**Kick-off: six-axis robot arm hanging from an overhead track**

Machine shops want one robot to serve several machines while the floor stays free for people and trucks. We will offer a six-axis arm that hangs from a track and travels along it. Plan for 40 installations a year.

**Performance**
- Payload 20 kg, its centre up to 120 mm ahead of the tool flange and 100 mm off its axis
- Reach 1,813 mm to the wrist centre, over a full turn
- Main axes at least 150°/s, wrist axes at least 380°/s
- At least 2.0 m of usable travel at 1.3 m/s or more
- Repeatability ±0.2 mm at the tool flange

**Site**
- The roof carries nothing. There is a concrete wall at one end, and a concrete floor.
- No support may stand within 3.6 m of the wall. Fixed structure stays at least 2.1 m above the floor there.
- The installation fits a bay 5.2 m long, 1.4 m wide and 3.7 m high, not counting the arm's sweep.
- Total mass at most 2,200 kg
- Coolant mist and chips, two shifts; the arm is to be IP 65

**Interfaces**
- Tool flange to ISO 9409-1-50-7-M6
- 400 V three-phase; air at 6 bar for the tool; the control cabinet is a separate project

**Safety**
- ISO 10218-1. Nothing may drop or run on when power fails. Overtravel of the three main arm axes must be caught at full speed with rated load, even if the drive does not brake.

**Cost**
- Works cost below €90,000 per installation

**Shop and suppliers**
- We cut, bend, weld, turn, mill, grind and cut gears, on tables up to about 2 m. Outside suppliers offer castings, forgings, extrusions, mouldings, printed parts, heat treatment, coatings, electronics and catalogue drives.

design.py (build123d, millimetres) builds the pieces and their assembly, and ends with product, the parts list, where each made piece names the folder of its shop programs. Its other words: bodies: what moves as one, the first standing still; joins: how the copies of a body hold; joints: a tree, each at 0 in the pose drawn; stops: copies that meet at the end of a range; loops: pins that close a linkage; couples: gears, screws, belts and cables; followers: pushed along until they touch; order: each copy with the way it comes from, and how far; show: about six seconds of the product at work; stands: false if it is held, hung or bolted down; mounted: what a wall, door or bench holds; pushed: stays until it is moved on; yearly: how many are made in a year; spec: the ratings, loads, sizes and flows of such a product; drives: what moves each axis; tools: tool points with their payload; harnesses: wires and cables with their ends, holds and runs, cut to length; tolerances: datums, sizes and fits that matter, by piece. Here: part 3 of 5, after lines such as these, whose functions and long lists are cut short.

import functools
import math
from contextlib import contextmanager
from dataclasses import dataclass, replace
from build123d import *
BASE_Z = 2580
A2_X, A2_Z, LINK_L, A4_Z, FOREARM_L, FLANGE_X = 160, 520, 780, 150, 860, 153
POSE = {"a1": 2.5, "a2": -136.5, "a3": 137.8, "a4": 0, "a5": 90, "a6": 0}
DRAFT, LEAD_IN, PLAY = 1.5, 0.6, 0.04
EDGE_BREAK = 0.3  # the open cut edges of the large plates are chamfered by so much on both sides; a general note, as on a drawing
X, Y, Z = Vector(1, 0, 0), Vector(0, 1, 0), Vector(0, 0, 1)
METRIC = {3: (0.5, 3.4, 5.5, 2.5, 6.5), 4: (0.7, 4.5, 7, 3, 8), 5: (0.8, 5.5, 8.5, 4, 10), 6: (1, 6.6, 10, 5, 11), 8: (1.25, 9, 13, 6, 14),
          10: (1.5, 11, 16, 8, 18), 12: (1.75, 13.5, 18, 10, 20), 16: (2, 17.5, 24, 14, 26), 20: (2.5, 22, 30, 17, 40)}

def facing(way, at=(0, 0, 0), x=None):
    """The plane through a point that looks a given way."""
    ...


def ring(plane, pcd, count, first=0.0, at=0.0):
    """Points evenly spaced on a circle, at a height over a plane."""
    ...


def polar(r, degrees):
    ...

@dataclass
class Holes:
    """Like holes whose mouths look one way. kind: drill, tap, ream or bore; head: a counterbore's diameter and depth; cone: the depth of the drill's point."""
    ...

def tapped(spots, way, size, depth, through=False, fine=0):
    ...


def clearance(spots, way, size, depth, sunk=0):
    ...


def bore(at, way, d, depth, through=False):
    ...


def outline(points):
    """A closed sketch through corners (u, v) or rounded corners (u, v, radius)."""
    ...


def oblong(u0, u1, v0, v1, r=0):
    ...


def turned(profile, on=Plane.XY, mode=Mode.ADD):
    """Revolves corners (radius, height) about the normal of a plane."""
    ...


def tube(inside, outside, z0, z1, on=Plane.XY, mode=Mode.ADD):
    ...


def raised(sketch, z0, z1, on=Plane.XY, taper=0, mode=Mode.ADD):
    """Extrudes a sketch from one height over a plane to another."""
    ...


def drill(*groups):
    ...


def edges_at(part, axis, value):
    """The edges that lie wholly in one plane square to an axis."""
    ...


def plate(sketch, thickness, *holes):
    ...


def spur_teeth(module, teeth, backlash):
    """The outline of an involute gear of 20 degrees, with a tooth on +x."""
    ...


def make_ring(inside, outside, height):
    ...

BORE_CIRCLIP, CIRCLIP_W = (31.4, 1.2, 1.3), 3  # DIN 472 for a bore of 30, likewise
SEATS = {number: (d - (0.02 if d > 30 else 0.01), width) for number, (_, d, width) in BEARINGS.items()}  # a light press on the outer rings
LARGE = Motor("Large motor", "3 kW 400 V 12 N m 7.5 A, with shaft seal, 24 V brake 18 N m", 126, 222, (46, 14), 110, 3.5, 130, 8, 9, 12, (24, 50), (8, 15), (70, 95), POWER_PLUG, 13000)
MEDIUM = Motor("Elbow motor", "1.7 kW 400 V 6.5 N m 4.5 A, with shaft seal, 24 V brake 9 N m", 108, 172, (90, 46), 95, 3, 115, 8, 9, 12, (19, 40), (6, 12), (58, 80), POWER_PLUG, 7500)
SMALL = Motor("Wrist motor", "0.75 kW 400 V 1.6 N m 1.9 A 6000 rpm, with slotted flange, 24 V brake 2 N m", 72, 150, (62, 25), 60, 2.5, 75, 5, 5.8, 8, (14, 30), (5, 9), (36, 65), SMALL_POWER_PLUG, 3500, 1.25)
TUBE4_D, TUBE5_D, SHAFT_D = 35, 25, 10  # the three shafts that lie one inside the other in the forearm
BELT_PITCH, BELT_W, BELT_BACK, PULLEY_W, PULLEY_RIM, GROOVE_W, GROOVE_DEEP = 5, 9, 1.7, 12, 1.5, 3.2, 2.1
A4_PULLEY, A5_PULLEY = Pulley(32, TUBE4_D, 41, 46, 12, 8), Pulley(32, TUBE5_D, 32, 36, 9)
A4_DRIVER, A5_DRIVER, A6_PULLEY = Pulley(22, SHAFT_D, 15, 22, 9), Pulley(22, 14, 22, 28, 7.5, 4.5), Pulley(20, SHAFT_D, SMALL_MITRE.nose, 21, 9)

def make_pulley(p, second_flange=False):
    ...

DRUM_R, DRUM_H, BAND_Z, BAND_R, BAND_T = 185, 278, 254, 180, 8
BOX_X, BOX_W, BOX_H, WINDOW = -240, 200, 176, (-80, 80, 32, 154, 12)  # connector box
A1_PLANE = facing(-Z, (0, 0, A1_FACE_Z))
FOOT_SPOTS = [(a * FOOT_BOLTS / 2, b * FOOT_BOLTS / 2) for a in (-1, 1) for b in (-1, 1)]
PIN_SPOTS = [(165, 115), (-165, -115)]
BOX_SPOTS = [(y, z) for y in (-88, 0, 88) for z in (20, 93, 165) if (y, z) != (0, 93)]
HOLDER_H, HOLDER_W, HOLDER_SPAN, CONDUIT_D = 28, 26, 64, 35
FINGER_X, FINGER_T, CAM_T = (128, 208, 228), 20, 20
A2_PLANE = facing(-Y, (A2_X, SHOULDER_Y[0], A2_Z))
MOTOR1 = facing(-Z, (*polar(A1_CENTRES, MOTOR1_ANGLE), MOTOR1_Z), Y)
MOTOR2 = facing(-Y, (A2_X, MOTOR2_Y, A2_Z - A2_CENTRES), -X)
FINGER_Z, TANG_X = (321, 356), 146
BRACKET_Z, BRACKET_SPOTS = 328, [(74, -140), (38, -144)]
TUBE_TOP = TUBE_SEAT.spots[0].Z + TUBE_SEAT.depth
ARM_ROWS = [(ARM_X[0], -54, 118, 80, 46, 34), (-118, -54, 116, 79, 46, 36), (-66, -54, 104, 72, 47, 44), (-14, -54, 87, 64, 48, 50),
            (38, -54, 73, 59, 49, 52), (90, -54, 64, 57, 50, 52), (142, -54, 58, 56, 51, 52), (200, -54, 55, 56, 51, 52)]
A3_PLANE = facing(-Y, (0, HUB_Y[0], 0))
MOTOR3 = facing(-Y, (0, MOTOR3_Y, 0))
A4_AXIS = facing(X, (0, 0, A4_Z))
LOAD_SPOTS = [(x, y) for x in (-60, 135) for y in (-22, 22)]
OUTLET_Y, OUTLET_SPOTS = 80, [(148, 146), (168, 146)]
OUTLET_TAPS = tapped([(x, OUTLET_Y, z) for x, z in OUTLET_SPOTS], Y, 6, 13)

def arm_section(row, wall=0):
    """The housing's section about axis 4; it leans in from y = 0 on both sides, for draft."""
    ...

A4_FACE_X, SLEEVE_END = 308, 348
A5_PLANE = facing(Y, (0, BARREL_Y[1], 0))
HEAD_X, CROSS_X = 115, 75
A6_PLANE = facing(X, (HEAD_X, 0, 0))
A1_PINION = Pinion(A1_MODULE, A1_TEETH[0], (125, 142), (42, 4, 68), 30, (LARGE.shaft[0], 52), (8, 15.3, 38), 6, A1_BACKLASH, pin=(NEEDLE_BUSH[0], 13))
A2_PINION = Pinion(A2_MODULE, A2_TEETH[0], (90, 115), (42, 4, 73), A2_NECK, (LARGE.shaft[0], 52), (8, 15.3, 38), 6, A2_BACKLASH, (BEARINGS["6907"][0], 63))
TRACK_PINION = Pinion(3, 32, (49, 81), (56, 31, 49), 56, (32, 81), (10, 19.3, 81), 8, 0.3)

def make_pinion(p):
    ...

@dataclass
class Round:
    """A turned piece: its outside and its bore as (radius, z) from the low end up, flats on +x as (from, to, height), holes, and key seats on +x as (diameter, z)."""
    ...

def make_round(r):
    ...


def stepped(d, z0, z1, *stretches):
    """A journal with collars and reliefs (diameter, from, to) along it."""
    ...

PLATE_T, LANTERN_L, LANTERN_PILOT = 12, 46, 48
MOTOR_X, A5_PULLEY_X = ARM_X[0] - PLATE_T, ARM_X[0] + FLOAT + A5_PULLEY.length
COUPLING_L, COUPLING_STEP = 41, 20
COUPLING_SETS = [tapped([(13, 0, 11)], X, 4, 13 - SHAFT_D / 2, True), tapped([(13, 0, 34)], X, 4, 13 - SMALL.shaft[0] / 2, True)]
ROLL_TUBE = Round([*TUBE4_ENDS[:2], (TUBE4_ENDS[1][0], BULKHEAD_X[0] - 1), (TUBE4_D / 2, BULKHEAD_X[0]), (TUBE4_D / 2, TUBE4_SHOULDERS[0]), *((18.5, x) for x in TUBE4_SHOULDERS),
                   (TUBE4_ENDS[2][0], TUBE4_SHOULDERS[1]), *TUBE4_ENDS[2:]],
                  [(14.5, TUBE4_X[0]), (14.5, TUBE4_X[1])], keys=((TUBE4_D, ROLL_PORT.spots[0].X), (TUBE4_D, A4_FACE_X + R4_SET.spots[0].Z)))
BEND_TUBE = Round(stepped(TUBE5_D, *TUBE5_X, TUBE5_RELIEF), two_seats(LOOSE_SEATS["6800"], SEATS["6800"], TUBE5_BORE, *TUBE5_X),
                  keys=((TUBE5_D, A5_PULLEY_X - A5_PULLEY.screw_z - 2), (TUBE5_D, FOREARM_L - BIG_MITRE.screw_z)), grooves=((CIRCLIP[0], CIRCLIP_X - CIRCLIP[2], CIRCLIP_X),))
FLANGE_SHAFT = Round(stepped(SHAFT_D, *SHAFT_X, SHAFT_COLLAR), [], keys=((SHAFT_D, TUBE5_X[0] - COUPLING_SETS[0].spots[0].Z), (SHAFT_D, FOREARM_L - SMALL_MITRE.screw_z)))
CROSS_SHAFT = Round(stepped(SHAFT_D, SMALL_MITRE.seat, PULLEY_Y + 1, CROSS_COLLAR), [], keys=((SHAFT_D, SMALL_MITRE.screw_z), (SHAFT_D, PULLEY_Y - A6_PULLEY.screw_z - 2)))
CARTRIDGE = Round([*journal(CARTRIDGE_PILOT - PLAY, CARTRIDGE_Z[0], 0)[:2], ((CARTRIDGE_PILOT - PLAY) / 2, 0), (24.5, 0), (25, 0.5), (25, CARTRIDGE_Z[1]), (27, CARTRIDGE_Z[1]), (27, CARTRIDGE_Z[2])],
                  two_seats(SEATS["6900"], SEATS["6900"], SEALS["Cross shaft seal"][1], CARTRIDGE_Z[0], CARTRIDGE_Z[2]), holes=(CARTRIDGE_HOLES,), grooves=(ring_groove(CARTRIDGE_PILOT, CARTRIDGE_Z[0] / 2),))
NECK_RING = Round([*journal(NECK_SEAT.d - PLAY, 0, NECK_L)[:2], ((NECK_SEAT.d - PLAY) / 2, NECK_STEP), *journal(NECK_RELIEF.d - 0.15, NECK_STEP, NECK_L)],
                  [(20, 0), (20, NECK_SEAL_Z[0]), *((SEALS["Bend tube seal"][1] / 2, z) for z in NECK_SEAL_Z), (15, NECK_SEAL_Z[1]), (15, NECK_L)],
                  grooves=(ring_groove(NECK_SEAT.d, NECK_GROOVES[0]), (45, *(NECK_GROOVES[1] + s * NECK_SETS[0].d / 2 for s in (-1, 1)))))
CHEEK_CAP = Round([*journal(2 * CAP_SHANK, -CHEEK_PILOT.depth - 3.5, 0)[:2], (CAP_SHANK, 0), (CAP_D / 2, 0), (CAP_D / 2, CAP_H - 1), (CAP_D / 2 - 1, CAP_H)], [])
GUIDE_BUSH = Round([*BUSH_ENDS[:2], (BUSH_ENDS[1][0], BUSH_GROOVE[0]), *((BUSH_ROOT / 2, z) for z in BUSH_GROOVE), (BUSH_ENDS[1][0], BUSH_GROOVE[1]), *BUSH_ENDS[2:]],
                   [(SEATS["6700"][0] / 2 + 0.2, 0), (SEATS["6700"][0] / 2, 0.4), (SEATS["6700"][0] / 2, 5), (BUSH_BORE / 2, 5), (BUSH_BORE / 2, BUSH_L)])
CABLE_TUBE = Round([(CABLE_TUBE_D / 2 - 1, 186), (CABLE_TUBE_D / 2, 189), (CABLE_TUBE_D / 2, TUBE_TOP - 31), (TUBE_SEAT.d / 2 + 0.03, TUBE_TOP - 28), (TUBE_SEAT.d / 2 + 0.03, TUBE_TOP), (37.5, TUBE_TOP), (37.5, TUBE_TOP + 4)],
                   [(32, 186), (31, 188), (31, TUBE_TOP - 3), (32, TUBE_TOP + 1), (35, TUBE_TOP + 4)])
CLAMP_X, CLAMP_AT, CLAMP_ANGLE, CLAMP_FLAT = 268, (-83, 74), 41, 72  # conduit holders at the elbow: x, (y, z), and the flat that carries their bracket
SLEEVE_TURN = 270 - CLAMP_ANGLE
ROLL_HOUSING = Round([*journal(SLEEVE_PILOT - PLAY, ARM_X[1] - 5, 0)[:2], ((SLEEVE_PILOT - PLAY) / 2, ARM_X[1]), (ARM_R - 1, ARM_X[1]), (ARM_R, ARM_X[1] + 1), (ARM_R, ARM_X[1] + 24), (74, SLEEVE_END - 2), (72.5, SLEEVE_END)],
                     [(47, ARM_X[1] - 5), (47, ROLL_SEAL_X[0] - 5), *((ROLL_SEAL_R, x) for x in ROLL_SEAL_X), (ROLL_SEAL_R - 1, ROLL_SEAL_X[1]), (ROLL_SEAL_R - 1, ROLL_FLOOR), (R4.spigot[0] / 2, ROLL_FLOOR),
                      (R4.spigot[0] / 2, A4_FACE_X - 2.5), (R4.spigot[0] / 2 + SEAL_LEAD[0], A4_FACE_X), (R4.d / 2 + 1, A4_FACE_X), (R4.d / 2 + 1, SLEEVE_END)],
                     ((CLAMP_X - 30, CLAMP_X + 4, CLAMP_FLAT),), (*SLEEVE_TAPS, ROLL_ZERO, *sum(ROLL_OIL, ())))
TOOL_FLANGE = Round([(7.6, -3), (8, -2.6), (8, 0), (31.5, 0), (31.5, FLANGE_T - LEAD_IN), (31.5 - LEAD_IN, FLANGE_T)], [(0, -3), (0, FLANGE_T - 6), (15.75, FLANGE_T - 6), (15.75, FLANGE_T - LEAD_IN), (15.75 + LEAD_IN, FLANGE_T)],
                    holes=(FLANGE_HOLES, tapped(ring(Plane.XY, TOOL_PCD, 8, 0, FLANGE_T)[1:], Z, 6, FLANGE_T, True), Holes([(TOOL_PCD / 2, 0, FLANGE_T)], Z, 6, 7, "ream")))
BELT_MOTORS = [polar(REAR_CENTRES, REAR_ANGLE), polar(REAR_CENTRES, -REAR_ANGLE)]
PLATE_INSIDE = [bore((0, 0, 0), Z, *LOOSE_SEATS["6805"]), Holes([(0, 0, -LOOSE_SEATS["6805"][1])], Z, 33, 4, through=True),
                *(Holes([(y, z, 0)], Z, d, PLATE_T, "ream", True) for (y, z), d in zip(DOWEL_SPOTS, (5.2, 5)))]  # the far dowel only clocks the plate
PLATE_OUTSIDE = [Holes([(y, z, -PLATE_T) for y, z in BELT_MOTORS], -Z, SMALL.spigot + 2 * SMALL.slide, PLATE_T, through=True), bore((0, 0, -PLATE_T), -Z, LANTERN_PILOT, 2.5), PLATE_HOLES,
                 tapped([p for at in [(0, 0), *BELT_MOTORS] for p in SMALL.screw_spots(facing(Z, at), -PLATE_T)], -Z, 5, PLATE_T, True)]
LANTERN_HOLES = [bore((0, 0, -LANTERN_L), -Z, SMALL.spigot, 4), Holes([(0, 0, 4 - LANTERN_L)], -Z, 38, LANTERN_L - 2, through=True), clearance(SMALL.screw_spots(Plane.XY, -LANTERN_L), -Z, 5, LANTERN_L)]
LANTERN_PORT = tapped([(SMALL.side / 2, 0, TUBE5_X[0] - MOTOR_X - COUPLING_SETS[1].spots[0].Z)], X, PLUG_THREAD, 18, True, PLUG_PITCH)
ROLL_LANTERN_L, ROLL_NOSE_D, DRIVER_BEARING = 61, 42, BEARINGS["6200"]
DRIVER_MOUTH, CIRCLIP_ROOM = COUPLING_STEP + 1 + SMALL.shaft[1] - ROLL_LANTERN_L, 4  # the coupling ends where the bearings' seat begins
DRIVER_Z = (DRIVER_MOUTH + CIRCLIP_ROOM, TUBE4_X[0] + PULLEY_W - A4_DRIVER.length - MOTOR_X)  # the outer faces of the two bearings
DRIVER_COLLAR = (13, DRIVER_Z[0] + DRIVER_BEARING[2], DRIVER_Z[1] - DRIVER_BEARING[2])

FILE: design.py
PULLEY_SHAFT = Round(stepped(SHAFT_D, DRIVER_MOUTH + 1 - COUPLING_STEP, DRIVER_Z[1] + A4_DRIVER.length + PULLEY_RIM + 1, DRIVER_COLLAR), [],
                     keys=((SHAFT_D, DRIVER_MOUTH - COUPLING_SETS[0].spots[0].Z), (SHAFT_D, DRIVER_Z[1] + A4_DRIVER.screw_z + 2)))
DRIVER_SEAT = bore((0, 0, DRIVER_MOUTH), -Z, SEATS["6200"][0], DRIVER_Z[1] - DRIVER_MOUTH)
DRIVER_GROOVE = (BORE_CIRCLIP[0], DRIVER_Z[0] - BORE_CIRCLIP[2], DRIVER_Z[0])  # the two bearings lie between the seat's floor and a circlip
DRIVER_WAY = Holes([(0, 0, DRIVER_Z[1] + 2.5)], Z, 25, 2.5, through=True)
ROLL_LANTERN_HOLES = [bore((0, 0, -ROLL_LANTERN_L), -Z, SMALL.spigot, 4), Holes([(0, 0, 4 - ROLL_LANTERN_L)], -Z, 38, ROLL_LANTERN_L + DRIVER_MOUTH - 4), DRIVER_SEAT,
                      Holes(SMALL.screw_spots(Plane.XY, -ROLL_LANTERN_L), -Z, METRIC[SMALL.screw][1] + 2 * SMALL.slide, ROLL_LANTERN_L, through=True)]
ROLL_LANTERN_PORT = replace(LANTERN_PORT, spots=[(SMALL.side / 2, 0, PULLEY_SHAFT.keys[0][1])])


def make_motor_plate():
    with BuildPart() as part:
        raised(outline(arm_section(ARM_ROWS[0])), -PLATE_T, 0)
        drill(*PLATE_INSIDE, *PLATE_OUTSIDE)
    return part.part


def lantern_outline():
    return oblong(-SMALL.side / 2, SMALL.side / 2, -SMALL.side / 2, SMALL.side / 2, 9)


def make_motor_lantern():
    with BuildPart() as part:
        raised(lantern_outline(), -LANTERN_L, 0)
        tube(0, LANTERN_PILOT - PLAY, 0, 2)
        drill(*LANTERN_HOLES, LANTERN_PORT)
    return part.part


def make_roll_lantern():
    with BuildPart() as part:
        raised(lantern_outline(), -ROLL_LANTERN_L, 0)
        tube(0, ROLL_NOSE_D, 0, DRIVER_WAY.spots[0].Z)
        drill(*ROLL_LANTERN_HOLES, DRIVER_WAY, ROLL_LANTERN_PORT)
        tube(0, *DRIVER_GROOVE, mode=Mode.SUBTRACT)
    return part.part


# ---------------------------------------------------------------- Stop of axis 1, plates and brackets

FINGER = [(FINGER_X[1], 262, 4), (FINGER_X[2], 262, 4), (FINGER_X[2], 338, 10), (FINGER_X[1], FINGER_Z[1], 10), *((FINGER_X[0] + 0.5, z) for z in FINGER_Z[::-1]), (FINGER_X[1], FINGER_Z[0], 8)]
FINGER_TAP = tapped([(TANG_X, sum(FINGER_Z) / 2, FINGER_T)], Z, 8, FINGER_T, True)
FINGER_NOSE = facing(-Y, (FINGER_X[2] - FINGER_T / 2, FINGER[0][1], FINGER_T / 2))  # the axis of its round front
BAND_GAP, BAND_W = 1, 25
BAND_OUT = BAND_R + BAND_GAP + BAND_T
# The cam's foot covers the face of a buffer, and its horn meets the finger outside the column's rim; a gusset on each side spreads its tilt along the band
CAM = [(0, 0), (3, 0), (3, -41, 3), (47, -41, 3), (47, 0, 6), (39, 33, 3), (19, 33, 3), (19, BAND_W - 1), (0, BAND_W - 1)]
CAM_GUSSET = [(BAND_R - 20, CAM_T / 2), (FINGER_X[1] - 4, CAM_T / 2), (*polar(FINGER_X[1] - 4, 9), 60), polar(BAND_OUT + 4, 22), polar(BAND_R, 22)]


@dataclass
class Bent:
    """Sheet with one square bend. The foot lies on z = 0 at x < 0; the leg's corners are (height over the bend, y). The inner radius is 1.25 t."""
    t: float
    span: tuple
    foot: list
    leg: list
    holes: tuple

    @property
    def r(self):
        return 1.25 * self.t

    @property
    def out(self):
        return self.r + self.t


def make_bent(b):
    with BuildPart() as part:
        raised(outline([(0, b.span[0]), *b.foot, (0, b.span[1])]), 0, b.t)
        revolve(Plane.YZ * oblong(*b.span, 0, b.t), Axis((0, 0, b.out), -Y), 90)
        raised(outline([(0, b.span[0]), *b.leg, (0, b.span[1])]), 0, b.t, Plane((b.out, 0, b.out), x_dir=Z, z_dir=-X))
        drill(*b.holes)
    return part.part


SHEET_T = 5  # sheet that carries threads
SHEET_OUT = 2.25 * SHEET_T
# The harness post stands on the connector plate, which so comes out with its leads like a drawer, on the slack of the loop
POST_HOLES = clearance([(-10, y, SHEET_T) for y in (-9, 9)], Z, 5, SHEET_T)
POST_CLAMP = Location(facing(X, (SHEET_OUT, 0, 130))) * Rot(0, 0, -35)
POST_TAPS = tapped([(POST_CLAMP * Pos(s * HOLDER_SPAN / 2, 0)).position for s in (-1, 1)], X, 5, SHEET_T, True)

POST_EARTHS = tapped([(SHEET_OUT - SHEET_T, 0, h) for h in (66, 84, 102)], -X, 5, SHEET_T, True)  # the post is the earth bar, with a screw for each conductor
POST = Bent(SHEET_T, (-17, 17), [(-19, -17, 4), (-19, 17, 4)], [(h, s * y, 8) for s in (-1, 1) for h, y in ((65, 17), (95, 36), (147, 36))[::-s]], (POST_HOLES, POST_TAPS, POST_EARTHS))
TRUNK_D, GROMMET_Z = 28, (325, TUBE_TOP - 3)  # the cable set in the base, and its seal in the cable tube
CLAMP_PLANE = Plane(Vector(CLAMP_X - 7, *polar(CLAMP_FLAT, SLEEVE_TURN)) + Z * A4_Z, x_dir=X, z_dir=(0, *polar(1, SLEEVE_TURN)))
CLAMP_FEET = clearance([(-11, y, 4) for y in (-10, 10)], Z, 6, 4)
CLAMP_HOLES = clearance([CLAMP_PLANE.to_local_coords(Vector(CLAMP_X + 2, CLAMP_AT[0], CLAMP_AT[1] + s * HOLDER_SPAN / 2)) for s in (-1, 1)], X, 5, 4)
CLAMP_BRACKET = Bent(4, (-22, 18), [(-20, -22, 4), (-20, 18, 4)], [(58, -22, 9), (69, -1, 9), (9, 46, 6), (0, 41, 3)], (CLAMP_FEET, CLAMP_HOLES))
OUTLET_PLANE = Plane((OUTLET_SPOTS[0][0] - 9.5, OUTLET_Y, OUTLET_SPOTS[0][1]), x_dir=-X, z_dir=Y)
OUTLET_FEET = clearance([OUTLET_PLANE.to_local_coords(p) + Z * SHEET_T for p in OUTLET_TAPS.spots], Z, 6, SHEET_T)
BULKHEAD_D, UNION_L, TIE_H = 14, 18, 10
TIE_HOLE = clearance([(0, 0, TIE_H)], Z, 5, TIE_H, 5.2)
OUTLET_PORTS = tapped([(SHEET_OUT - SHEET_T, y, 28) for y in (-62, -88)], -X, BULKHEAD_D, SHEET_T, True, 1)
OUTLET_BRACKET = Bent(SHEET_T, (-30, 12), [(-14, -30, 5), (-40, -12, 5), (-40, 12, 5)], [(2, -36, 3), (2, -106, 10), (33, -106, 10), (33, -50, 8), (19, -35, 20), (16, 12, 5)], (OUTLET_FEET, OUTLET_PORTS))
COLUMN_HOLDERS, BRACKET_T = [Pos(0, -162) * Rot(0, 0, -62), Pos(28, -242) * Rot(0, 0, -68)], 6
COLUMN_BRACKET = [(92, -125, 6), (92, -250, 6), (52, -282, 6), (24, -282, 6), (-34, -150, 6), (-34, -125, 6), (2, -125, 4), (2, -178, 11), (26, -178, 11), (26, -125, 4)]
BRACKET_HOLES = [clearance([(x, y, BRACKET_T) for x, y in BRACKET_SPOTS], Z, 8, BRACKET_T), tapped([(at * Pos(s * HOLDER_SPAN / 2, 0, BRACKET_T)).position for at in COLUMN_HOLDERS for s in (-1, 1)], Z, 5, BRACKET_T, True)]
LOAD_PLATE, LOAD_T = (-110, 325, -66, 76, 4), 5
LOAD_HOLES = clearance([(x, y, LOAD_T) for x, y in LOAD_SPOTS], Z, 8, LOAD_T)
HOLDER_HOLES = clearance([(s * HOLDER_SPAN / 2, 0, 10) for s in (-1, 1)], Z, 5, 10)


HOSE_CLIP = (40, 42, 9)  # on the collar of the holders in which the conduits end


def make_hose_clip():
    with BuildPart() as part:
        tube(*HOSE_CLIP[:2], 0, HOSE_CLIP[2])
        tube(0, 8, -9, 9, facing(Y, (HOSE_CLIP[1] / 2 + 3.5, 0, HOSE_CLIP[2] / 2)))
    return part.part


def make_conduit_holder(bore=CONDUIT_D, collar=0):
    with BuildPart() as part:
        raised(oblong(-HOLDER_SPAN / 2 - 6, HOLDER_SPAN / 2 + 6, -HOLDER_W / 2, HOLDER_W / 2, 8), 0, 10)
        tube(0, 2 * HOLDER_H - 2, -HOLDER_W / 2, HOLDER_W / 2, facing(Y, (0, 0, HOLDER_H)))
        tube(0, HOSE_CLIP[0], 0, HOLDER_W / 2 + collar, facing(Y, (0, 0, HOLDER_H)))
        tube(0, bore, -HOLDER_W, HOLDER_W, facing(Y, (0, 0, HOLDER_H)), Mode.SUBTRACT)
        drill(HOLDER_HOLES)
    return part.part


def make_bulkhead_union():
    """Push-in union that screws into a wall below z = 0."""
    with BuildPart() as part:
        turned([(2, -UNION_L), (6, -UNION_L), (6, -8), (BULKHEAD_D / 2, -8), (BULKHEAD_D / 2, 4), (6, 4), (6, UNION_L), (2, UNION_L)])
        with BuildSketch():
            RegularPolygon(8.5, 6, major_radius=False)
            Circle(2, mode=Mode.SUBTRACT)
        extrude(amount=4)
    return part.part


def make_tie_mount():
    """The bundle lies on top, along y; the tie runs under the two bridges."""
    with BuildPart() as part:
        raised(oblong(-11, 11, -8, 8, 3), 0, TIE_H)
        raised(oblong(-12, 12, -4.5, 4.5), 5, 7.5, mode=Mode.SUBTRACT)
        drill(TIE_HOLE)
    return part.part


# Connector plate at the back of the base: its x and y are the base's -y and z
PANEL, PANEL_T, LOCK_WASHERS = (-97, 97, 10, 173, 5), SHEET_T, {5: (5.3, 10, 0.6), 8: (8.4, 15, 0.8)}
X30_AT, X30_HOLE, X31_AT, AIR_AT = (-56, 93), (35, 86), (62, 134), [(12, 131), (35, 131)]
POST_PLANE = facing(-Z, (-17, 134, 0), -Y)
BOARD_AT, BOARD_SIZE, BOARD_T, STANDOFF_L = (22, 79), (104, 84), 1.6, 12
BOARD_SPOTS = [(a * (BOARD_SIZE[0] / 2 - 5), b * (BOARD_SIZE[1] / 2 - 5)) for a in (-1, 1) for b in (-1, 1)]
X30_SCREWS = clearance([(a * 16, b * 51.5, 4) for a in (-1, 1) for b in (-1, 1)], Z, 4, 4)  # size 16 B bulkhead housing
X30_H, HOOD_GLAND = 28, (-44, 0, 32)
HOOD_TAPS, HOOD_HOLES = tapped([(0, s * 52, X30_H) for s in (-1, 1)], Z, 5, 10), clearance([(0, s * 52, 8) for s in (-1, 1)], Z, 5, 8)
INSERT_TAPS, INSERT_HOLES = tapped([(0, s * 39, 0) for s in (-1, 1)], -Z, 3, 10), clearance([(0, s * 39, -2) for s in (-1, 1)], -Z, 3, 2)
PANEL_SCREWS = clearance([(y, z, PANEL_T) for y, z in BOX_SPOTS], Z, 5, PANEL_T)
PANEL_HOLES = [PANEL_SCREWS, tapped([(X30_AT[0] + p.X, X30_AT[1] + p.Y, PANEL_T) for p in X30_SCREWS.spots], Z, 4, PANEL_T, True),
               tapped([POST_PLANE.from_local_coords((p.X, p.Y, -PANEL_T)) for p in POST_HOLES.spots], Z, 5, PANEL_T, True),
               tapped([(*X31_AT, PANEL_T)], Z, 20, PANEL_T, True, 1), tapped([(*at, PANEL_T) for at in AIR_AT], Z, BULKHEAD_D, PANEL_T, True, 1),
               Holes([(BOARD_AT[0] + x, BOARD_AT[1] + y, PANEL_T) for x, y in BOARD_SPOTS], Z, 4.2, PANEL_T, through=True)]


def panel_outline():
    return oblong(*PANEL) - Pos(*X30_AT) * oblong(-X30_HOLE[0] / 2, X30_HOLE[0] / 2, -X30_HOLE[1] / 2, X30_HOLE[1] / 2, 3)


def make_motor_socket():
    with BuildPart() as part:
        raised(oblong(-22, 22, -57, 57, 4), 0, 4)
        raised(oblong(-21.5, 21.5, -46.5, 46.5, 4) + oblong(-7, 7, -57, 57, 4), 4, X30_H)
        raised(oblong(-17.2, 17.2, -35.2, 35.2), 0, X30_H, mode=Mode.SUBTRACT)
        drill(X30_SCREWS, HOOD_TAPS, INSERT_TAPS)
    return part.part


def make_contact_insert():
    with BuildPart() as part:
        raised(oblong(-17, 17, -35, 35, 1), -12, X30_H - 1)
        raised(oblong(-17, 17, -42.5, 42.5, 3), -2, 0)
        drill(INSERT_HOLES)
    return part.part


def make_motor_hood():
    with BuildPart() as part:
        raised(oblong(-21.5, 21.5, -46.5, 46.5, 6), 0, 60)
        fillet(edges_at(part, Z, 60), 5)
        raised(oblong(-7, 7, -57, 57, 4), 0, 8)
        turned([(0, 0), (21, 0), (21, 30), (18, 30), (18, -HOOD_GLAND[0], 4), (0, -HOOD_GLAND[0])], facing(-X, (0, 0, HOOD_GLAND[2])))
        drill(HOOD_HOLES)
    return part.part


def make_data_socket():
    with BuildPart() as part:
        turned([(0, -14), (9, -14), (9, -7), (10, -7), (10, 0), (13, 0), (13, 3), (11.5, 3), (11.5, 20), (0, 20)])
    return part.part


def make_resolver_board():
    w, h = BOARD_SIZE
    return plate(oblong(-w / 2, w / 2, -h / 2, h / 2), BOARD_T, Holes([(x, y, BOARD_T) for x, y in BOARD_SPOTS], Z, 3.2, BOARD_T, through=True))


# ---------------------------------------------------------------- Gantry

BEAM_X, NEAR_Y = 320, -2060  # the near end of the track is bolted to the hall's wall, which the folded arm clears at the end of the buffer's stroke
H_Z, H_W, H_H, H_T, H_WEB, H_L = 2385, 125, 165, 10, 8, 3695
H_END, RIB_Y, RIB_T = 1735, (-1490, -990, -490, 10, 510, 1510), 8
BEAM = (150, 200, 8, 14, 4500)  # width, height, wall, corner radius, length
MID_Y = NEAR_Y + BEAM[4] / 2
BEAM_Z = H_Z + H_H
BEAM_TOP = BEAM_Z + BEAM[1]
SEAT_W, SEAT_T, RAIL_L, RAIL_PITCH, RAIL_W, RAIL_H, GUIDE_H = 50, 25, 3360, 80, 34, 29, 55  # size 35 profile rail
RAIL_Z = BEAM_TOP + SEAT_T
BLOCK_STEP = 3  # the seats of the guide blocks are milled after welding
# No machine takes the welded frame, so rails and rack lie on beds of filled epoxy resin in place of milled seats. The beds are cast on one-piece bars under a
# levelled master: straight and flat to 0.02 a metre, at one height to 0.05, the shoulders parallel to 0.05. The right rail is set from the left to 0.02
SEAT_BAR, BED_SHOULDER = 20, 5
RAIL_Y = [RAIL_PITCH * (k + 0.5) - RAIL_L / 2 for k in range(RAIL_L // RAIL_PITCH)]
RAIL_HOLES = clearance([(0, y, RAIL_H) for y in RAIL_Y], Z, 8, RAIL_H, 12)
RAIL_TAPS = tapped([(0, y, SEAT_BAR) for y in RAIL_Y], Z, 8, SEAT_BAR, True)
TRAVEL = (-1460, 1240)  # from buffer to buffer; at the far one the folded arm stays clear of the column
RAIL_MID = sum(TRAVEL) / 2
PINION_AT = (-163, -350)
RACK_S, RACK_TEETH, RACK_PITCH = 29, 312, math.pi * TRACK_PINION.module
RACK_L = RACK_TEETH * RACK_PITCH
RACK_X = PINION_AT[0] - TRACK_PINION.module * TRACK_PINION.teeth / 2
RACK_MID = PINION_AT[1] + RACK_PITCH * round(RAIL_MID / RACK_PITCH)
RACK_HOLES = clearance([(-16, 125 * (k + 0.5), RACK_S) for k in range(-12, 12)], Z, 8, RACK_S)
RACK_SEAT_X, RACK_SEAT_W, RACK_SEAT_L = RACK_X - 41, 70, 3000
RAIL_SHOULDER, RACK_SHOULDER = -RAIL_W / 2, RACK_X - RACK_SEAT_X + TRACK_PINION.module - RACK_S
RACK_TAPS = tapped([(RACK_X - RACK_SEAT_X + p.X, p.Y, SEAT_BAR) for p in RACK_HOLES.spots], Z, 8, SEAT_BAR, True)
PIER_Y, PIER_D, PIER_HALF, PIER_T, FOOT_PLATE, HEAD_T = 2265, 350, (455, 405), 8, (1150, 650, 25), 20  # the column at the far end
FOOT_PLAN = (-FOOT_PLATE[0] / 2, FOOT_PLATE[0] / 2, -FOOT_PLATE[1] / 2, FOOT_PLATE[1] / 2, 20)
PIER_H = BEAM_Z - 2 * HEAD_T - FOOT_PLATE[2]
EYE_Z, EYE_TUBE, HATCH = 2265, (168, 5), (-230, 230, 250, 690, 50)
HEAD = (-470, 470, -225, 225, 10)
HEAD_SPOTS = [(x, s * y) for x, y in ((-436, 192), (-205, 200), (0, 200), (205, 200), (436, 192)) for s in (-1, 1)]
HEAD_HOLES = Holes([(x, y, HEAD_T) for x, y in HEAD_SPOTS], Z, 20, HEAD_T, through=True)
# The jack blocks are stepped, so that their set screws can shift the track by the whole play of its bolts, 4 each way
JACKS = [facing(s * X, (s * HEAD[1], y, HEAD_T / 2), s * Y) for s in (-1, 1) for y in (-150, 150)] + [facing(s * Y, (x, s * HEAD[3], HEAD_T / 2), -s * X) for s in (-1, 1) for x in (-418, 418)]
JACK_W, JACK_T, JACK_STEP = 52, 20, (8, 6)  # the step: where it begins, and its depth
JACK = [(s * x, y, 2) for s in (1, -1) for x, y in ((JACK_W / 2, -13), (JACK_W / 2, 20), (JACK_W / 2 - 11, 31))[::s]]
JACK_HOLES = [clearance([(x, 0, JACK_T) for x in (-15, 15)], Z, 8, JACK_T), tapped([(0, HEAD_T, JACK_T)], Z, 10, JACK_T - JACK_STEP[1], True)]
HEAD_TAPS = [tapped([jack.from_local_coords((p.X, 0, 0)) for p in JACK_HOLES[0].spots], jack.z_dir, 8, 12) for jack in JACKS]
FOOT_EARTH, WALL_EARTH = tapped([(0, -240, FOOT_PLATE[2])], Z, 8, 12), tapped([(0, BEAM_TOP + 95, 0)], -Z, 8, 12)  # for the hall's bonding conductor
ANCHOR_HOLES = Holes([(x, y, FOOT_PLATE[2]) for x in (-520, -175, 175, 520) for y in (-270, 270)], Z, 26, FOOT_PLATE[2], through=True)
STUB, STUB_Z, CAP_T = (120, 120, 5, 12, 191), 2674, 6
FAR_STUB = (*STUB[:4], 591)
MOUNT_T = 24  # faced after welding
PEDESTAL, MOUNT = (250, 250, 10, 22, RAIL_Z + GUIDE_H - BLOCK_STEP - BASE_Z - MOUNT_T), (380, MOUNT_T)
MOUNT_PLAN = (-MOUNT[0] / 2, MOUNT[0] / 2, -MOUNT[0] / 2, MOUNT[0] / 2, 14)
STUB_ENDS = [PEDESTAL[0] / 2 + stub[4] + CAP_T for stub in (STUB, FAR_STUB)]
BUFFER, BUFFER_PLATE, TIE_T, GUSSET_T = (80, 120), (100, 6), 25, 12
TIE_NOTCH = (25, 110, 15)  # from, to and depth; the felt pinion's elbow and hose pass through it in the near buffer's stroke
TIES = [facing(way, Y * end - way * (stub + BUFFER[1] + TIE_T) + Z * BEAM_Z, Z.cross(way)) for end, stub, way in zip(TRAVEL, STUB_ENDS, (Y, -Y))]
WALL_PLATE = [(s * x, z, 20) for s in (1, -1) for x, z in ((210, BEAM_Z - 110), (410, BEAM_Z - 10), (475, BEAM_Z + 100), (475, BEAM_TOP + 135))[::s]]
WALL_SPOTS = [(55, BEAM_Z - 65), (165, BEAM_Z - 65), (436, BEAM_Z + 140), *((x, BEAM_TOP + 95) for x in (110, 275, 436))]  # a drill reaches each past the end tie
WALL_HOLES = Holes([(s * x, z, HEAD_T) for x, z in WALL_SPOTS for s in (-1, 1)], Z, 22, HEAD_T, through=True)
BUFFER_AT = Vector(0, STUB_Z - BEAM_Z, TIE_T)
BUFFER_HOLES = clearance([(x, y, BUFFER_PLATE[1]) for x in (-39, 39) for y in (-39, 39)], Z, 8, BUFFER_PLATE[1])
BUFFER_TAPS = tapped([BUFFER_AT + (p.X, p.Y) for p in BUFFER_HOLES.spots], Z, 8, 14)
GUSSET, TRAY_GUSSET = [(0, 0), (72, 0), (72, 60), (0, 130)], [(0, 14), (14, 0), (46, 0), (46, 3), (3, 48), (0, 48)]
TRAY_Y, TRAY_Z, TRAY_X, ANGLE = [-738, 675, 2085], 2662, (-678, -482), (35, 6, 3400)
TRAY_MID, TRAY_T = 510, 10
TRAY_OUT = 2.25 * TRAY_T
TRAY_ROOT = -BEAM_X - BEAM[0] / 2 - TRAY_OUT
TRAY_BOLTS = clearance([(TRAY_OUT - TRAY_T, y, 57) for y in (-22, 22)], -X, 8, TRAY_T)
TRAY_SCREWS = clearance([(x + s * 18 - TRAY_ROOT, y, 0) for x, s in zip(TRAY_X, (1, -1)) for y in (-26, 26)], -Z, 6, TRAY_T)
TRAY_BRACKET = Bent(TRAY_T, (-38, 38), [(TRAY_X[0] - TRAY_ROOT, -38, 4), (TRAY_X[0] - TRAY_ROOT, 38, 4)], [(68, -38, 4), (68, 38, 4)], (TRAY_BOLTS, TRAY_SCREWS))
BEAM_TAPS = tapped([(-BEAM[0] / 2, y + p.Y - MID_Y, TRAY_Z + p.Z - BEAM_Z - BEAM[1] / 2) for y in TRAY_Y for p in TRAY_BOLTS.spots], -X, 8, BEAM[2], True)
CHAIN_PITCH, CHAIN_W, CHAIN_H, CHAIN_BEND, CHAIN_RUNS, CHAIN_Y = 62.5, 180, 50, 30, (31, 5, 15), -1050
CHAIN_X, CHAIN_Z = sum(TRAY_X) / 2, TRAY_Z + TRAY_T + ANGLE[1] + CHAIN_H / 2 + 1
CHAIN_AT_REST = 19  # so many links never leave the tray
CHAIN_TURNS = [0] * CHAIN_RUNS[0] + [CHAIN_BEND * (k + 1) for k in range(CHAIN_RUNS[1])] + [180] * CHAIN_RUNS[2]
CHAIN_PIVOTS = [Vector(CHAIN_X, CHAIN_Y, CHAIN_Z) + sum((Vector(0, *polar(CHAIN_PITCH, a)) for a in CHAIN_TURNS[:k]), Vector()) for k in range(len(CHAIN_TURNS) + 1)]
CHAIN_END_HOLES = clearance([(CHAIN_PITCH / 2, s * 70, 5 - CHAIN_H / 2) for s in (-1, 1)], Z, 6, 6)
CHAIN_TIE = tapped([(CHAIN_PITCH / 2, 0, 5 - CHAIN_H / 2)], Z, 5, 6, True)
ANGLE_TAPS = [(18, y + s * 26 - TRAY_MID) for y in TRAY_Y for s in (-1, 1)] + [(CHAIN_X - 70 - TRAY_X[0], CHAIN_Y - CHAIN_PITCH / 2 - TRAY_MID)]


def make_flat_bar(width, thick, length, *holes):
    return plate(oblong(-width / 2, width / 2, -length / 2, length / 2), thick, *holes)


def make_bed(width, length, taps, shoulder=None):
    with BuildPart() as part:
        raised(oblong(-width / 2, width / 2, -length / 2, length / 2), SEAT_BAR, SEAT_T)
        if shoulder is not None:
            raised(oblong(-width / 2, shoulder, -length / 2, length / 2), SEAT_T, SEAT_T + BED_SHOULDER)
        drill(clearance([(p.X, p.Y, SEAT_T) for p in taps.spots], Z, taps.d, SEAT_T - SEAT_BAR))
    return part.part


def make_box_tube(size, *holes):
    w, h, wall, r, length = size
    with BuildPart() as part:
        with BuildSketch(Plane.XZ):
            RectangleRounded(w, h, r)
            RectangleRounded(w - 2 * wall, h - 2 * wall, r - wall, mode=Mode.SUBTRACT)
        extrude(amount=length / 2, both=True)
        drill(*holes)
    return part.part


def cap_outline(size):
    w, h, _, r, _ = size
    return oblong(1 - w / 2, w / 2 - 1, 1 - h / 2, h / 2 - 1, r - 1)


def rib_outline():
    w, h = (H_W - H_WEB) / 2 - 1, H_H - 2 * H_T
    return outline([(6, 0), (w, 0), (w, h), (6, h), (0, h - 6), (0, 6)])


def pier_outline():
    with BuildSketch() as sketch:
        add(outline([(-PIER_HALF[0], 0), (PIER_HALF[0], 0), (PIER_HALF[1], PIER_H), (-PIER_HALF[1], PIER_H)]))
        add(oblong(*HATCH), mode=Mode.SUBTRACT)
        with Locations((0, EYE_Z)):
            Circle(EYE_TUBE[0] / 2 + 0.2, mode=Mode.SUBTRACT)
    return sketch.sketch


def tie_outline():
    half, top, (x0, x1, deep) = BEAM_X - BEAM[0] / 2, BEAM[1] - 2, TIE_NOTCH
    notch = [(x1 + deep, top, 10), (x1, top - deep, 10), (x0, top - deep, 10), (x0 - deep, top, 10)]
    with BuildSketch() as sketch:
        add(outline([(-half, 0), (half, 0), (half, top), *notch, (-half, top)]))
        with Locations((-140, 130), (140, 130)):
            SlotOverall(110, 74, mode=Mode.SUBTRACT)
    return sketch.sketch


def angle_taps(side):
    return tapped([(x, side * y, ANGLE[1]) for x, y in ANGLE_TAPS], Z, 6, ANGLE[1], True)


def make_tray_angle(side):
    leg, t, length = ANGLE
    with BuildPart() as part:
        extrude(Plane.XZ * outline([(0, 0), (leg, 0), (leg, t), (t, t), (t, leg), (0, leg)]), length / 2, both=True)
        drill(angle_taps(side))
    return part.part


def make_rack():
    """The pitch line is x = 0; both ends lie in the middle of a gap."""
    m, slope = TRACK_PINION.module, math.tan(math.radians(20))
    tooth = [(x, s * (RACK_PITCH / 4 - x * slope)) for s in (-1, 1) for x in (m, -1.25 * m)[::s]]
    teeth = [(x, y + RACK_PITCH * (k + 0.5) - RACK_L / 2) for k in range(RACK_TEETH) for x, y in tooth]
    with BuildPart() as part:
        raised(outline([*teeth, *((x, s * RACK_L / 2) for s in (1, -1) for x in (-1.25 * m, m - RACK_S)[::s])]), 0, RACK_S)
        drill(RACK_HOLES)
    return part.part


def rail_outline(play=0.0):
    half = RAIL_W / 2 + play
    return outline([(s * x, z) for s in (1, -1) for x, z in [(half, 0), (half, 9), (half - 4, 13), (half - 4, 18), (half, 22), (half, 26), (half - 3, RAIL_H + play)][::s]])


def make_rail():
    with BuildPart() as part:
        extrude(Plane.XZ * rail_outline(), RAIL_L / 2, both=True)
        drill(RAIL_HOLES)
    return part.part


BLOCK_W, BLOCK_L, BLOCK_Y, WIPER_T = 70, 104, 138, 4
BLOCK_TAPS = tapped([(x, y, GUIDE_H) for x in (-25, 25) for y in (-25, 25)], Z, 8, 12)
WIPER_HOLES = clearance([(x, WIPER_T / 2, 42) for x in (-24, 24)], Y, 3, WIPER_T)
WIPER_TAPS = [tapped([(p.X, s * BLOCK_L / 2, p.Z) for p in WIPER_HOLES.spots], s * Y, 3, 8) for s in (-1, 1)]


def make_guide_block(length=BLOCK_L, inset=0):
    with BuildPart() as part:
        extrude(Plane.XZ * (oblong(inset - BLOCK_W / 2, BLOCK_W / 2 - inset, 7.5, GUIDE_H - inset, 2) - rail_outline(0.04)), length / 2, both=True)
        drill(*([WIPER_HOLES] if inset else [BLOCK_TAPS, *WIPER_TAPS]))
    return part.part


def make_buffer():
    with BuildPart() as part:
        turned([(0, BUFFER_PLATE[1]), (BUFFER[0] / 2, BUFFER_PLATE[1]), (BUFFER[0] / 2, BUFFER[1], 10), (0, BUFFER[1])])
    return part.part


def make_buffer_plate():
    return plate(RectangleRounded(BUFFER_PLATE[0], BUFFER_PLATE[0], 5), BUFFER_PLATE[1], BUFFER_HOLES)


def make_chain_link(end=False):
    """It pivots about y at the origin and carries the next link one pitch along x; an end link has no inner crossbar, and three screw holes."""
    half, r, middle = CHAIN_W / 2, CHAIN_H / 2, CHAIN_PITCH / 2
    with BuildPart() as part:
        for side in (facing(Y), facing(-Y)):
            raised(outline([(-r, -r, r - 0.1), (middle + 5, -r), (middle + 5, r), (-r, r, r - 0.1)]), half - 5, half, side)
            raised(outline([(middle - 5, -r), (CHAIN_PITCH + r, -r, r - 0.1), (CHAIN_PITCH + r, r, r - 0.1), (middle - 5, r)]), half - 11, half - 5.3, side)
            raised(oblong(middle - 5, middle + 5, -r, r), half - 6, half - 4, side)
            tube(0, 16, half - 6, half, side.shift_origin((CHAIN_PITCH, 0, 0)))
            tube(0, 16.3, half - 5.1, half, side, Mode.SUBTRACT)
        for z0, z1 in [(-r - 1, 5 - r)] if end else [(-r, 5 - r), (r - 5, r)]:
            raised(oblong(middle - 12, middle + 12, 10 - half, half - 10), z0, z1)
        if end:
            drill(CHAIN_END_HOLES, CHAIN_TIE)
    return part.part


# ---------------------------------------------------------------- Carriage

DECK, DECK_T = RAIL_Z + GUIDE_H - BLOCK_STEP, 25
CARRIAGE = [(-385, -434, 12), (-4, -434, 12), (-4, -280), (50, -226), (385, -226, 12), (385, 226, 12), (-385, 226, 12)]
FIN, FIN_T, FIN_EYE = [(-372, 0), (372, 0), (372, 35), (260, 98), (-260, 98), (-372, 35)], 12, (185, 50, 52)
GEARBOX_L, GEARBOX_RATIO, GEARBOX_PILOT, GEARBOX_HALF, GEARBOX_FLANGE = 150, 10, 110, 75, 16
GEARBOX_HOLES = clearance(ring(Plane.XY, 180, 4, 45, -GEARBOX_FLANGE), -Z, 10, GEARBOX_FLANGE)
GEARBOX_TAPS = tapped(LARGE.screw_spots(Plane.XY, -GEARBOX_L), -Z, 8, 16)
LUBE_TEETH, LUBE_ANGLE = 18, -22.5
LUBE_AT = Vector(*PINION_AT) + Vector(*polar(TRACK_PINION.module * (TRACK_PINION.teeth + LUBE_TEETH) / 2, LUBE_ANGLE))
LUBE_Z, LUBE_T, LUBE_W, LUBE_REACH = 2766, 3, 56, (-20, 42, 80)
LUBE_SCREWS = clearance([(66, y, DECK - LUBE_Z - LUBE_T) for y in (-17, 17)], -Z, 6, LUBE_T)
LUBE_TAP = tapped([(0, 0, 0)], -Z, 12, LUBE_T, True, 1)
AXLE_TAP, PUMP_TAP = tapped([(0, 0, -8)], -Z, 6, 6), tapped([(0, 0, -DECK_T - 12)], -Z, 6, 6)
DECK_TIES = [(-300, 20, -25), (-200, 140, -25), (210, 0, -90)]  # x, y and turn of the tie mounts
CARRIAGE_EARTH = tapped([(-205, 60, DECK_T)], Z, 5, 10)
LUBRICATOR_AT, SWITCH_X, SWITCH_Y = (-48, -285), 369, (-180, 180)  # the switches stand so far apart that neither comes over the other's cam
SWITCH_RANGE, SWITCH_DROP = 4, 50  # each is set by thread and lock nut to half its range over its cam
SWITCH_CAM_L, SWITCH_LEAD = 350, 250  # a cam trips its switch so far before the buffer, and holds it through the buffer's stroke
BLOCK_SPOTS = [(a * BEAM_X, b * BLOCK_Y) for a in (-1, 1) for b in (-1, 1)]
BLOCK_SEATS = [(CARRIAGE[0][0], BLOCK_W / 2 - BEAM_X, CARRIAGE[0][1], CARRIAGE[-1][1]), (BEAM_X - BLOCK_W / 2 - 1, -CARRIAGE[0][0], -CARRIAGE[-1][1], CARRIAGE[-1][1])]  # only the left blocks lie against their shoulder
# The gearbox slides in the slots of its flange; a push screw sets the pinion's mesh before its screws are tightened
GEARBOX_SLIDE, PUSH_LUG, PUSH_TAP = 2, [(-20, 0), (20, 0), (20, 20, 6), (-20, 20, 6)], tapped([(0, 8, 12)], Z, 8, 12, True)
END_WASHER, END_TAP = (13.5, 44, 4), tapped([(0, 0, TRACK_PINION.face[1] - 1)], Z, 12, 28)  # they clamp the pinion against the shaft's shoulder
BLOCK_HOLES = clearance([(x + p.X, y + p.Y, DECK_T) for x, y in BLOCK_SPOTS for p in BLOCK_TAPS.spots], Z, 8, DECK_T)
CARRIAGE_HOLES = [BLOCK_HOLES, Holes([(*PINION_AT, DECK_T)], Z, GEARBOX_PILOT + 3 * GEARBOX_SLIDE, DECK_T, through=True),
                  tapped([(PINION_AT[0] + p.X, PINION_AT[1] + p.Y, DECK_T) for p in GEARBOX_HOLES.spots], Z, 10, DECK_T, True),
                  tapped([(LUBE_AT.X + p.X, LUBE_AT.Y + p.Y, 0) for p in LUBE_SCREWS.spots], -Z, 6, 12),
                  tapped([(*LUBRICATOR_AT, DECK_T), *((SWITCH_X, y, DECK_T) for y in SWITCH_Y)], Z, 12, DECK_T, True, 1), Holes([(205, -43, DECK_T)], Z, 14, DECK_T, through=True),
                  tapped([(x, y, DECK_T) for x, y, _ in DECK_TIES], Z, 5, 10), CARRIAGE_EARTH]
MOUNT_HOLES = [tapped([(y, x, 0) for x, y in FOOT_SPOTS], -Z, 20, MOUNT[1], True), Holes([(-y, -x, 0) for x, y in PIN_SPOTS], -Z, 12, 14, "ream")]
TOW_AT = CHAIN_PIVOTS[-1] + Vector(0, -CHAIN_PITCH / 2, CHAIN_H / 2 + 1)
TOW_X = (-668, -215)
TOW_ARM, TOW_POST = (50, 50, 6, 9, TOW_X[1] - TOW_X[0]), (50, 50, 6, 9, round(TOW_AT.Z - DECK - DECK_T, 2))
TOW_TAPS = tapped([(0, sum(TOW_X) / 2 - CHAIN_X - p.Y, -TOW_ARM[1] / 2) for p in CHAIN_END_HOLES.spots], -Z, 6, TOW_ARM[2], True)


def fin_outline():
    with BuildSketch() as sketch:
        add(outline(FIN))
        with Locations((-FIN_EYE[0], FIN_EYE[1]), FIN_EYE[:2]):
            Circle(FIN_EYE[2] / 2, mode=Mode.SUBTRACT)
    return sketch.sketch


def make_gearbox_case():
    with BuildPart() as part:
        raised(oblong(-GEARBOX_HALF, GEARBOX_HALF, -GEARBOX_HALF, GEARBOX_HALF, 12), -GEARBOX_FLANGE, 0)
        turned([(0, 12), (GEARBOX_PILOT / 2, 12), (GEARBOX_PILOT / 2, 0), (58, 0), (58, -GEARBOX_L), (0, -GEARBOX_L)])
        raised(oblong(-63, 63, -63, 63, 24), -GEARBOX_L, 28 - GEARBOX_L)
        for d, z0, z1 in ((45.1, 12, -GEARBOX_L), (81, -39.9, -80.1), (61, -99.9, -112.1)):
            tube(0, d, z0, z1, mode=Mode.SUBTRACT)
        tube(0, LARGE.spigot, 4 - GEARBOX_L, -GEARBOX_L, mode=Mode.SUBTRACT)
        with BuildSketch(Plane.XY.offset(-GEARBOX_FLANGE)):
            with Locations(*((p.X, p.Y) for p in GEARBOX_HOLES.spots)):
                SlotCenterToCenter(2 * GEARBOX_SLIDE, GEARBOX_HOLES.d)
        extrude(amount=GEARBOX_FLANGE, mode=Mode.SUBTRACT)
        drill(GEARBOX_TAPS)
    return part.part


def make_gearbox_output():
    p, end = TRACK_PINION, END_TAP.spots[0].Z
    with BuildPart() as part:
        turned([(0, -50), (10.1, -50), (10.1, -80), (40, -80), (40, -40), (22.5, -40), (22.5, p.hub[1]), (p.bore[0] / 2, p.hub[1]), (p.bore[0] / 2, end - 1), (p.bore[0] / 2 - 1, end), (0, end)])
        raised(oblong(0, 19, -p.key[0] / 2, p.key[0] / 2), p.hub[1] + 3, p.face[1] - 3)
        drill(END_TAP)
    return part.part


def make_gearbox_input():
    with BuildPart() as part:
        turned([(0, -51), (10, -51), (10, -81), (22.5, -81), (22.5, -100), (30, -100), (30, -112), (22.5, -112), (22.5, 6 - GEARBOX_L), (0, 6 - GEARBOX_L)])
        tube(0, LARGE.shaft[0], LARGE.shaft[1] + 1 - GEARBOX_L, -GEARBOX_L, mode=Mode.SUBTRACT)
        raised(oblong(0, LARGE.key[1] + 0.3, -LARGE.key[0] / 2, LARGE.key[0] / 2), LARGE.shaft[1] - GEARBOX_L, -GEARBOX_L, mode=Mode.SUBTRACT)
    return part.part


def make_lube_pinion():
    return plate(spur_teeth(TRACK_PINION.module, LUBE_TEETH, 0.5), 30, Holes([(0, 0, 30)], Z, 10.2, 30, through=True))


def make_lube_axle():
    """Screwed into its bracket from above; the oil comes in at its lower end."""
    with BuildPart() as part:
        turned([(0, -8), (6, -8), (6, LUBE_T), (9, LUBE_T), (9, 8.8), (5, 8.8), (5, 39.2), (7, 39.2), (7, 41), (0, 41)])
        drill(AXLE_TAP)
    return part.part


def make_hose_elbow():
    with BuildPart() as part:
        turned([(0, -5), (3, -5), (3, 0), (5.5, 0), (5.5, 18), (0, 18)])
        tube(0, 10, 0, 18, facing(X, (0, 0, 12)))
    return part.part


def make_lubricator_bracket():
    (left, web, right), t, top = LUBE_REACH, LUBE_T, DECK - LUBE_Z
    with BuildPart() as part:
        extrude(Plane.XZ * outline([(left, 0), (web + t, 0, 2.25 * t), (web + t, top - t, 1.25 * t), (right, top - t), (right, top), (web, top, 2.25 * t), (web, t, 1.25 * t), (left, t)]), LUBE_W / 2, both=True)
        drill(LUBE_SCREWS, LUBE_TAP)
    return part.part


def make_lubricator():
    with BuildPart() as part:
        turned([(0, -DECK_T - 12), (5, -DECK_T - 12), (5, -DECK_T), (6, -DECK_T), (6, 0), (12, 0), (12, 10), (34, 26), (34, 110, 8), (0, 110)])
        drill(PUMP_TAP)
    return part.part


def make_limit_switch():
    with BuildPart() as part:
        turned([(0, -DECK_T - SWITCH_DROP), (6, -DECK_T - SWITCH_DROP), (6, 0), (9.5, 0), (9.5, 4), (6, 4), (6, 14), (0, 14)])
    return part.part


# ---------------------------------------------------------------- Pieces that share a way of building

def make_column_foot():
    return plate(oblong(*FOOT_PLAN), FOOT_PLATE[2], ANCHOR_HOLES, FOOT_EARTH)


def make_column_face():
    return plate(pier_outline(), PIER_T)


def make_column_side():
    return make_flat_bar(PIER_H, PIER_T, PIER_D - 2 * PIER_T)


def make_column_sleeve():
    with BuildPart() as part:
        tube(EYE_TUBE[0] - 2 * EYE_TUBE[1], EYE_TUBE[0], 0, PIER_D)
        chamfer(part.edges().filter_by(GeomType.CIRCLE), EDGE_BREAK)
    return part.part


def make_column_head():
    return plate(oblong(*HEAD), HEAD_T, HEAD_HOLES, *HEAD_TAPS)


def make_jack_block():
    with BuildPart() as part:
        raised(outline(JACK), 0, JACK_T)
        raised(oblong(-JACK_W, JACK_W, JACK_STEP[0], JACK_W), 0, JACK_STEP[1], mode=Mode.SUBTRACT)
        drill(*JACK_HOLES)
    return part.part


def make_beam_flange():
    return make_flat_bar(H_W, H_T, H_L)


def make_beam_web():
    return make_flat_bar(H_H - 2 * H_T, H_WEB, H_L)


def make_beam_rib():
    return plate(rib_outline(), RIB_T)


def make_left_beam_tube():
    return make_box_tube(BEAM, BEAM_TAPS)


def make_right_beam_tube():
    return make_box_tube(BEAM)


def make_beam_cap():
    return plate(cap_outline(BEAM), CAP_T)


def make_beam_seat():
    return plate(oblong(*HEAD), HEAD_T, HEAD_HOLES)


def make_wall_plate():
    return plate(outline(WALL_PLATE), HEAD_T, WALL_HOLES, WALL_EARTH)


def make_beam_gusset():
    return plate(outline(GUSSET), GUSSET_T)


def make_end_tie():
    return plate(tie_outline(), TIE_T, BUFFER_TAPS)


def make_rail_seat():
    return make_flat_bar(SEAT_W, SEAT_BAR, RAIL_L, RAIL_TAPS)


def make_rack_seat():
    return make_flat_bar(RACK_SEAT_W, SEAT_BAR, RACK_SEAT_L, RACK_TAPS)


def make_switch_cam():
    return make_flat_bar(20, SEAT_T, SWITCH_CAM_L)


def make_tray_bracket():
    return make_bent(TRAY_BRACKET)


def make_tray_gusset():
    return plate(outline(TRAY_GUSSET), CAP_T)


def make_outer_tray_angle():
    return make_tray_angle(1)


def make_inner_tray_angle():
    return make_tray_angle(-1)


def make_carriage_plate():
    with BuildPart() as part:
        raised(outline(CARRIAGE), 0, DECK_T)
        for seat in BLOCK_SEATS:
            raised(oblong(*seat), 0, BLOCK_STEP, mode=Mode.SUBTRACT)
        drill(*CARRIAGE_HOLES)
    return part.part


def make_push_lug():
    return plate(outline(PUSH_LUG), PUSH_TAP.depth, PUSH_TAP)


def make_carriage_rib():
    return plate(fin_outline(), FIN_T)


def make_pedestal():
    return make_box_tube(PEDESTAL)


def make_striker_tube():
    return make_box_tube(STUB)


def make_far_striker_tube():
    return make_box_tube(FAR_STUB)


def make_striker_cap():
    return plate(cap_outline(STUB), CAP_T)


def make_mounting_plate():
    return plate(oblong(*MOUNT_PLAN), MOUNT[1], *MOUNT_HOLES)


def make_tow_post():
    return make_box_tube(TOW_POST)


def make_tow_arm():
    return make_box_tube(TOW_ARM, TOW_TAPS)


def make_track_pinion():
    return make_pinion(TRACK_PINION)


def make_stop_band():
    return make_ring(2 * (BAND_R + BAND_GAP), 2 * BAND_OUT, BAND_W)


def make_stop_cam():
    return plate(outline(CAM), CAM_T)


def make_stop_gusset():
    return plate(outline(CAM_GUSSET) - Circle(BAND_OUT), BAND_W)

def make_stop_finger():
    with BuildPart() as part:
        raised(outline(FINGER), 0, FINGER_T)
        with BuildSketch(FINGER_NOSE):
            Rectangle(FINGER_T, 2 * FINGER_T, align=(Align.MIN, Align.CENTER))
            Circle(FINGER_T / 2 + PLAY, mode=Mode.SUBTRACT)
        extrude(amount=FINGER[0][1] - FINGER_Z[1], mode=Mode.SUBTRACT)
        drill(FINGER_TAP)
    return part.part


def make_connector_plate():
    return plate(panel_outline(), PANEL_T, *PANEL_HOLES)


def make_cable_tube():
    return make_round(CABLE_TUBE)


def make_harness_post():
    return make_bent(POST)


def make_conduit_plate():
    return plate(outline(COLUMN_BRACKET), BRACKET_T, *BRACKET_HOLES)


def make_waist_pinion():
    return make_pinion(A1_PINION)


def make_shoulder_pinion():
    return make_pinion(A2_PINION)


def make_load_plate():
    return plate(oblong(*LOAD_PLATE), LOAD_T, LOAD_HOLES)


def make_clamp_bracket():
    return make_bent(CLAMP_BRACKET)


def make_outlet_bracket():
    return make_bent(OUTLET_BRACKET)


def make_roll_housing():
    return make_round(ROLL_HOUSING)


def make_roll_tube():
    return make_round(ROLL_TUBE)


def make_bend_tube():
    return make_round(BEND_TUBE)


def make_flange_shaft():
    return make_round(FLANGE_SHAFT)


def make_guide_bush():
    return make_round(GUIDE_BUSH)


def make_roll_pulley():
    return make_pulley(A4_PULLEY)


def make_bend_pulley():
    return make_pulley(A5_PULLEY)


def make_bearing_cartridge():
    return make_round(CARTRIDGE)


def make_cross_shaft():
    return make_round(CROSS_SHAFT)


def make_pulley_shaft():
    return make_round(PULLEY_SHAFT)


def make_neck_ring():
    return make_round(NECK_RING)


def make_cheek_cap():
    return make_round(CHEEK_CAP)


def make_tool_flange():
    return make_round(TOOL_FLANGE)


# ---------------------------------------------------------------- Where each copy stands, and the order of assembly

BASE = Location(Plane((0, 0, BASE_Z), x_dir=-Y, z_dir=-Z))
COLUMN = BASE * Rot(0, 0, POSE["a1"])
LINK = COLUMN * Pos(A2_X, 0, A2_Z) * Rot(0, POSE["a2"], 0)
ARM = LINK * Pos(LINK_L, 0, 0) * Rot(0, POSE["a3"], 0)
WRIST = ARM * Pos(FOREARM_L, 0, A4_Z) * Rot(POSE["a4"], 0, 0)
SWING = WRIST * Rot(0, POSE["a5"], 0)
FLIP, HALF_TURN = Rot(180, 0, 0), Rot(0, 0, 180)
AT_R1, AT_R2, AT_R3 = COLUMN * Location(A1_PLANE), COLUMN * Location(A2_PLANE) * Rot(0, 0, -90), ARM * Location(A3_PLANE)
AT_AXIS4 = ARM * Location(A4_AXIS)
AT_R4, AT_R5, AT_R6 = AT_AXIS4 * Pos(0, 0, A4_FACE_X), WRIST * Location(A5_PLANE), SWING * Location(A6_PLANE)
AT_GEARBOX = Location(facing(-Z, (*PINION_AT, DECK + DECK_T), -X))
AT_CROSS = [WRIST * Location(facing(-Y)), SWING * Location(facing(-Y, (CROSS_X, 0, 0)))]
AT_PANEL = BASE * Location(facing(-X, (BOX_X, 0, 0), -Y))
AT_MOTOR = {"track": AT_GEARBOX * Pos(0, 0, -GEARBOX_L), "a1": COLUMN * Location(MOTOR1), "a2": COLUMN * Location(MOTOR2), "a3": ARM * Location(MOTOR3),
            "a4": AT_AXIS4 * Pos(*BELT_MOTORS[0], MOTOR_X - ROLL_LANTERN_L), "a5": AT_AXIS4 * Pos(*BELT_MOTORS[1], MOTOR_X) * Rot(0, 0, -90), "a6": AT_AXIS4 * Pos(0, 0, MOTOR_X - LANTERN_L) * Rot(0, 0, -90)}
MOTOR_OF = {"track": LARGE, "a1": LARGE, "a2": LARGE, "a3": MEDIUM, "a4": SMALL, "a5": SMALL, "a6": SMALL}

# Set screws get thread lock, and so do these sizes of cap screw, which clamp plastics, reach into oil or stretch too little to keep their preload
THREAD_LOCK, LOCKED = ", thread lock", {(4, 8), (4, 20), (5, 10), (5, 12), (5, 16), (5, 30), (6, 12), (6, 16), (6, 80), (8, 16), (8, 20)}

places, bodies, joins, joints, couples, loops, stops, steps, fitted = {}, {"frame": []}, [], [], [], [], [], [[]], {}


def point(frame, *at):
    return (frame * Pos(*at)).position


def way_of(frame, way=Z):
    return point(frame, way) - frame.position
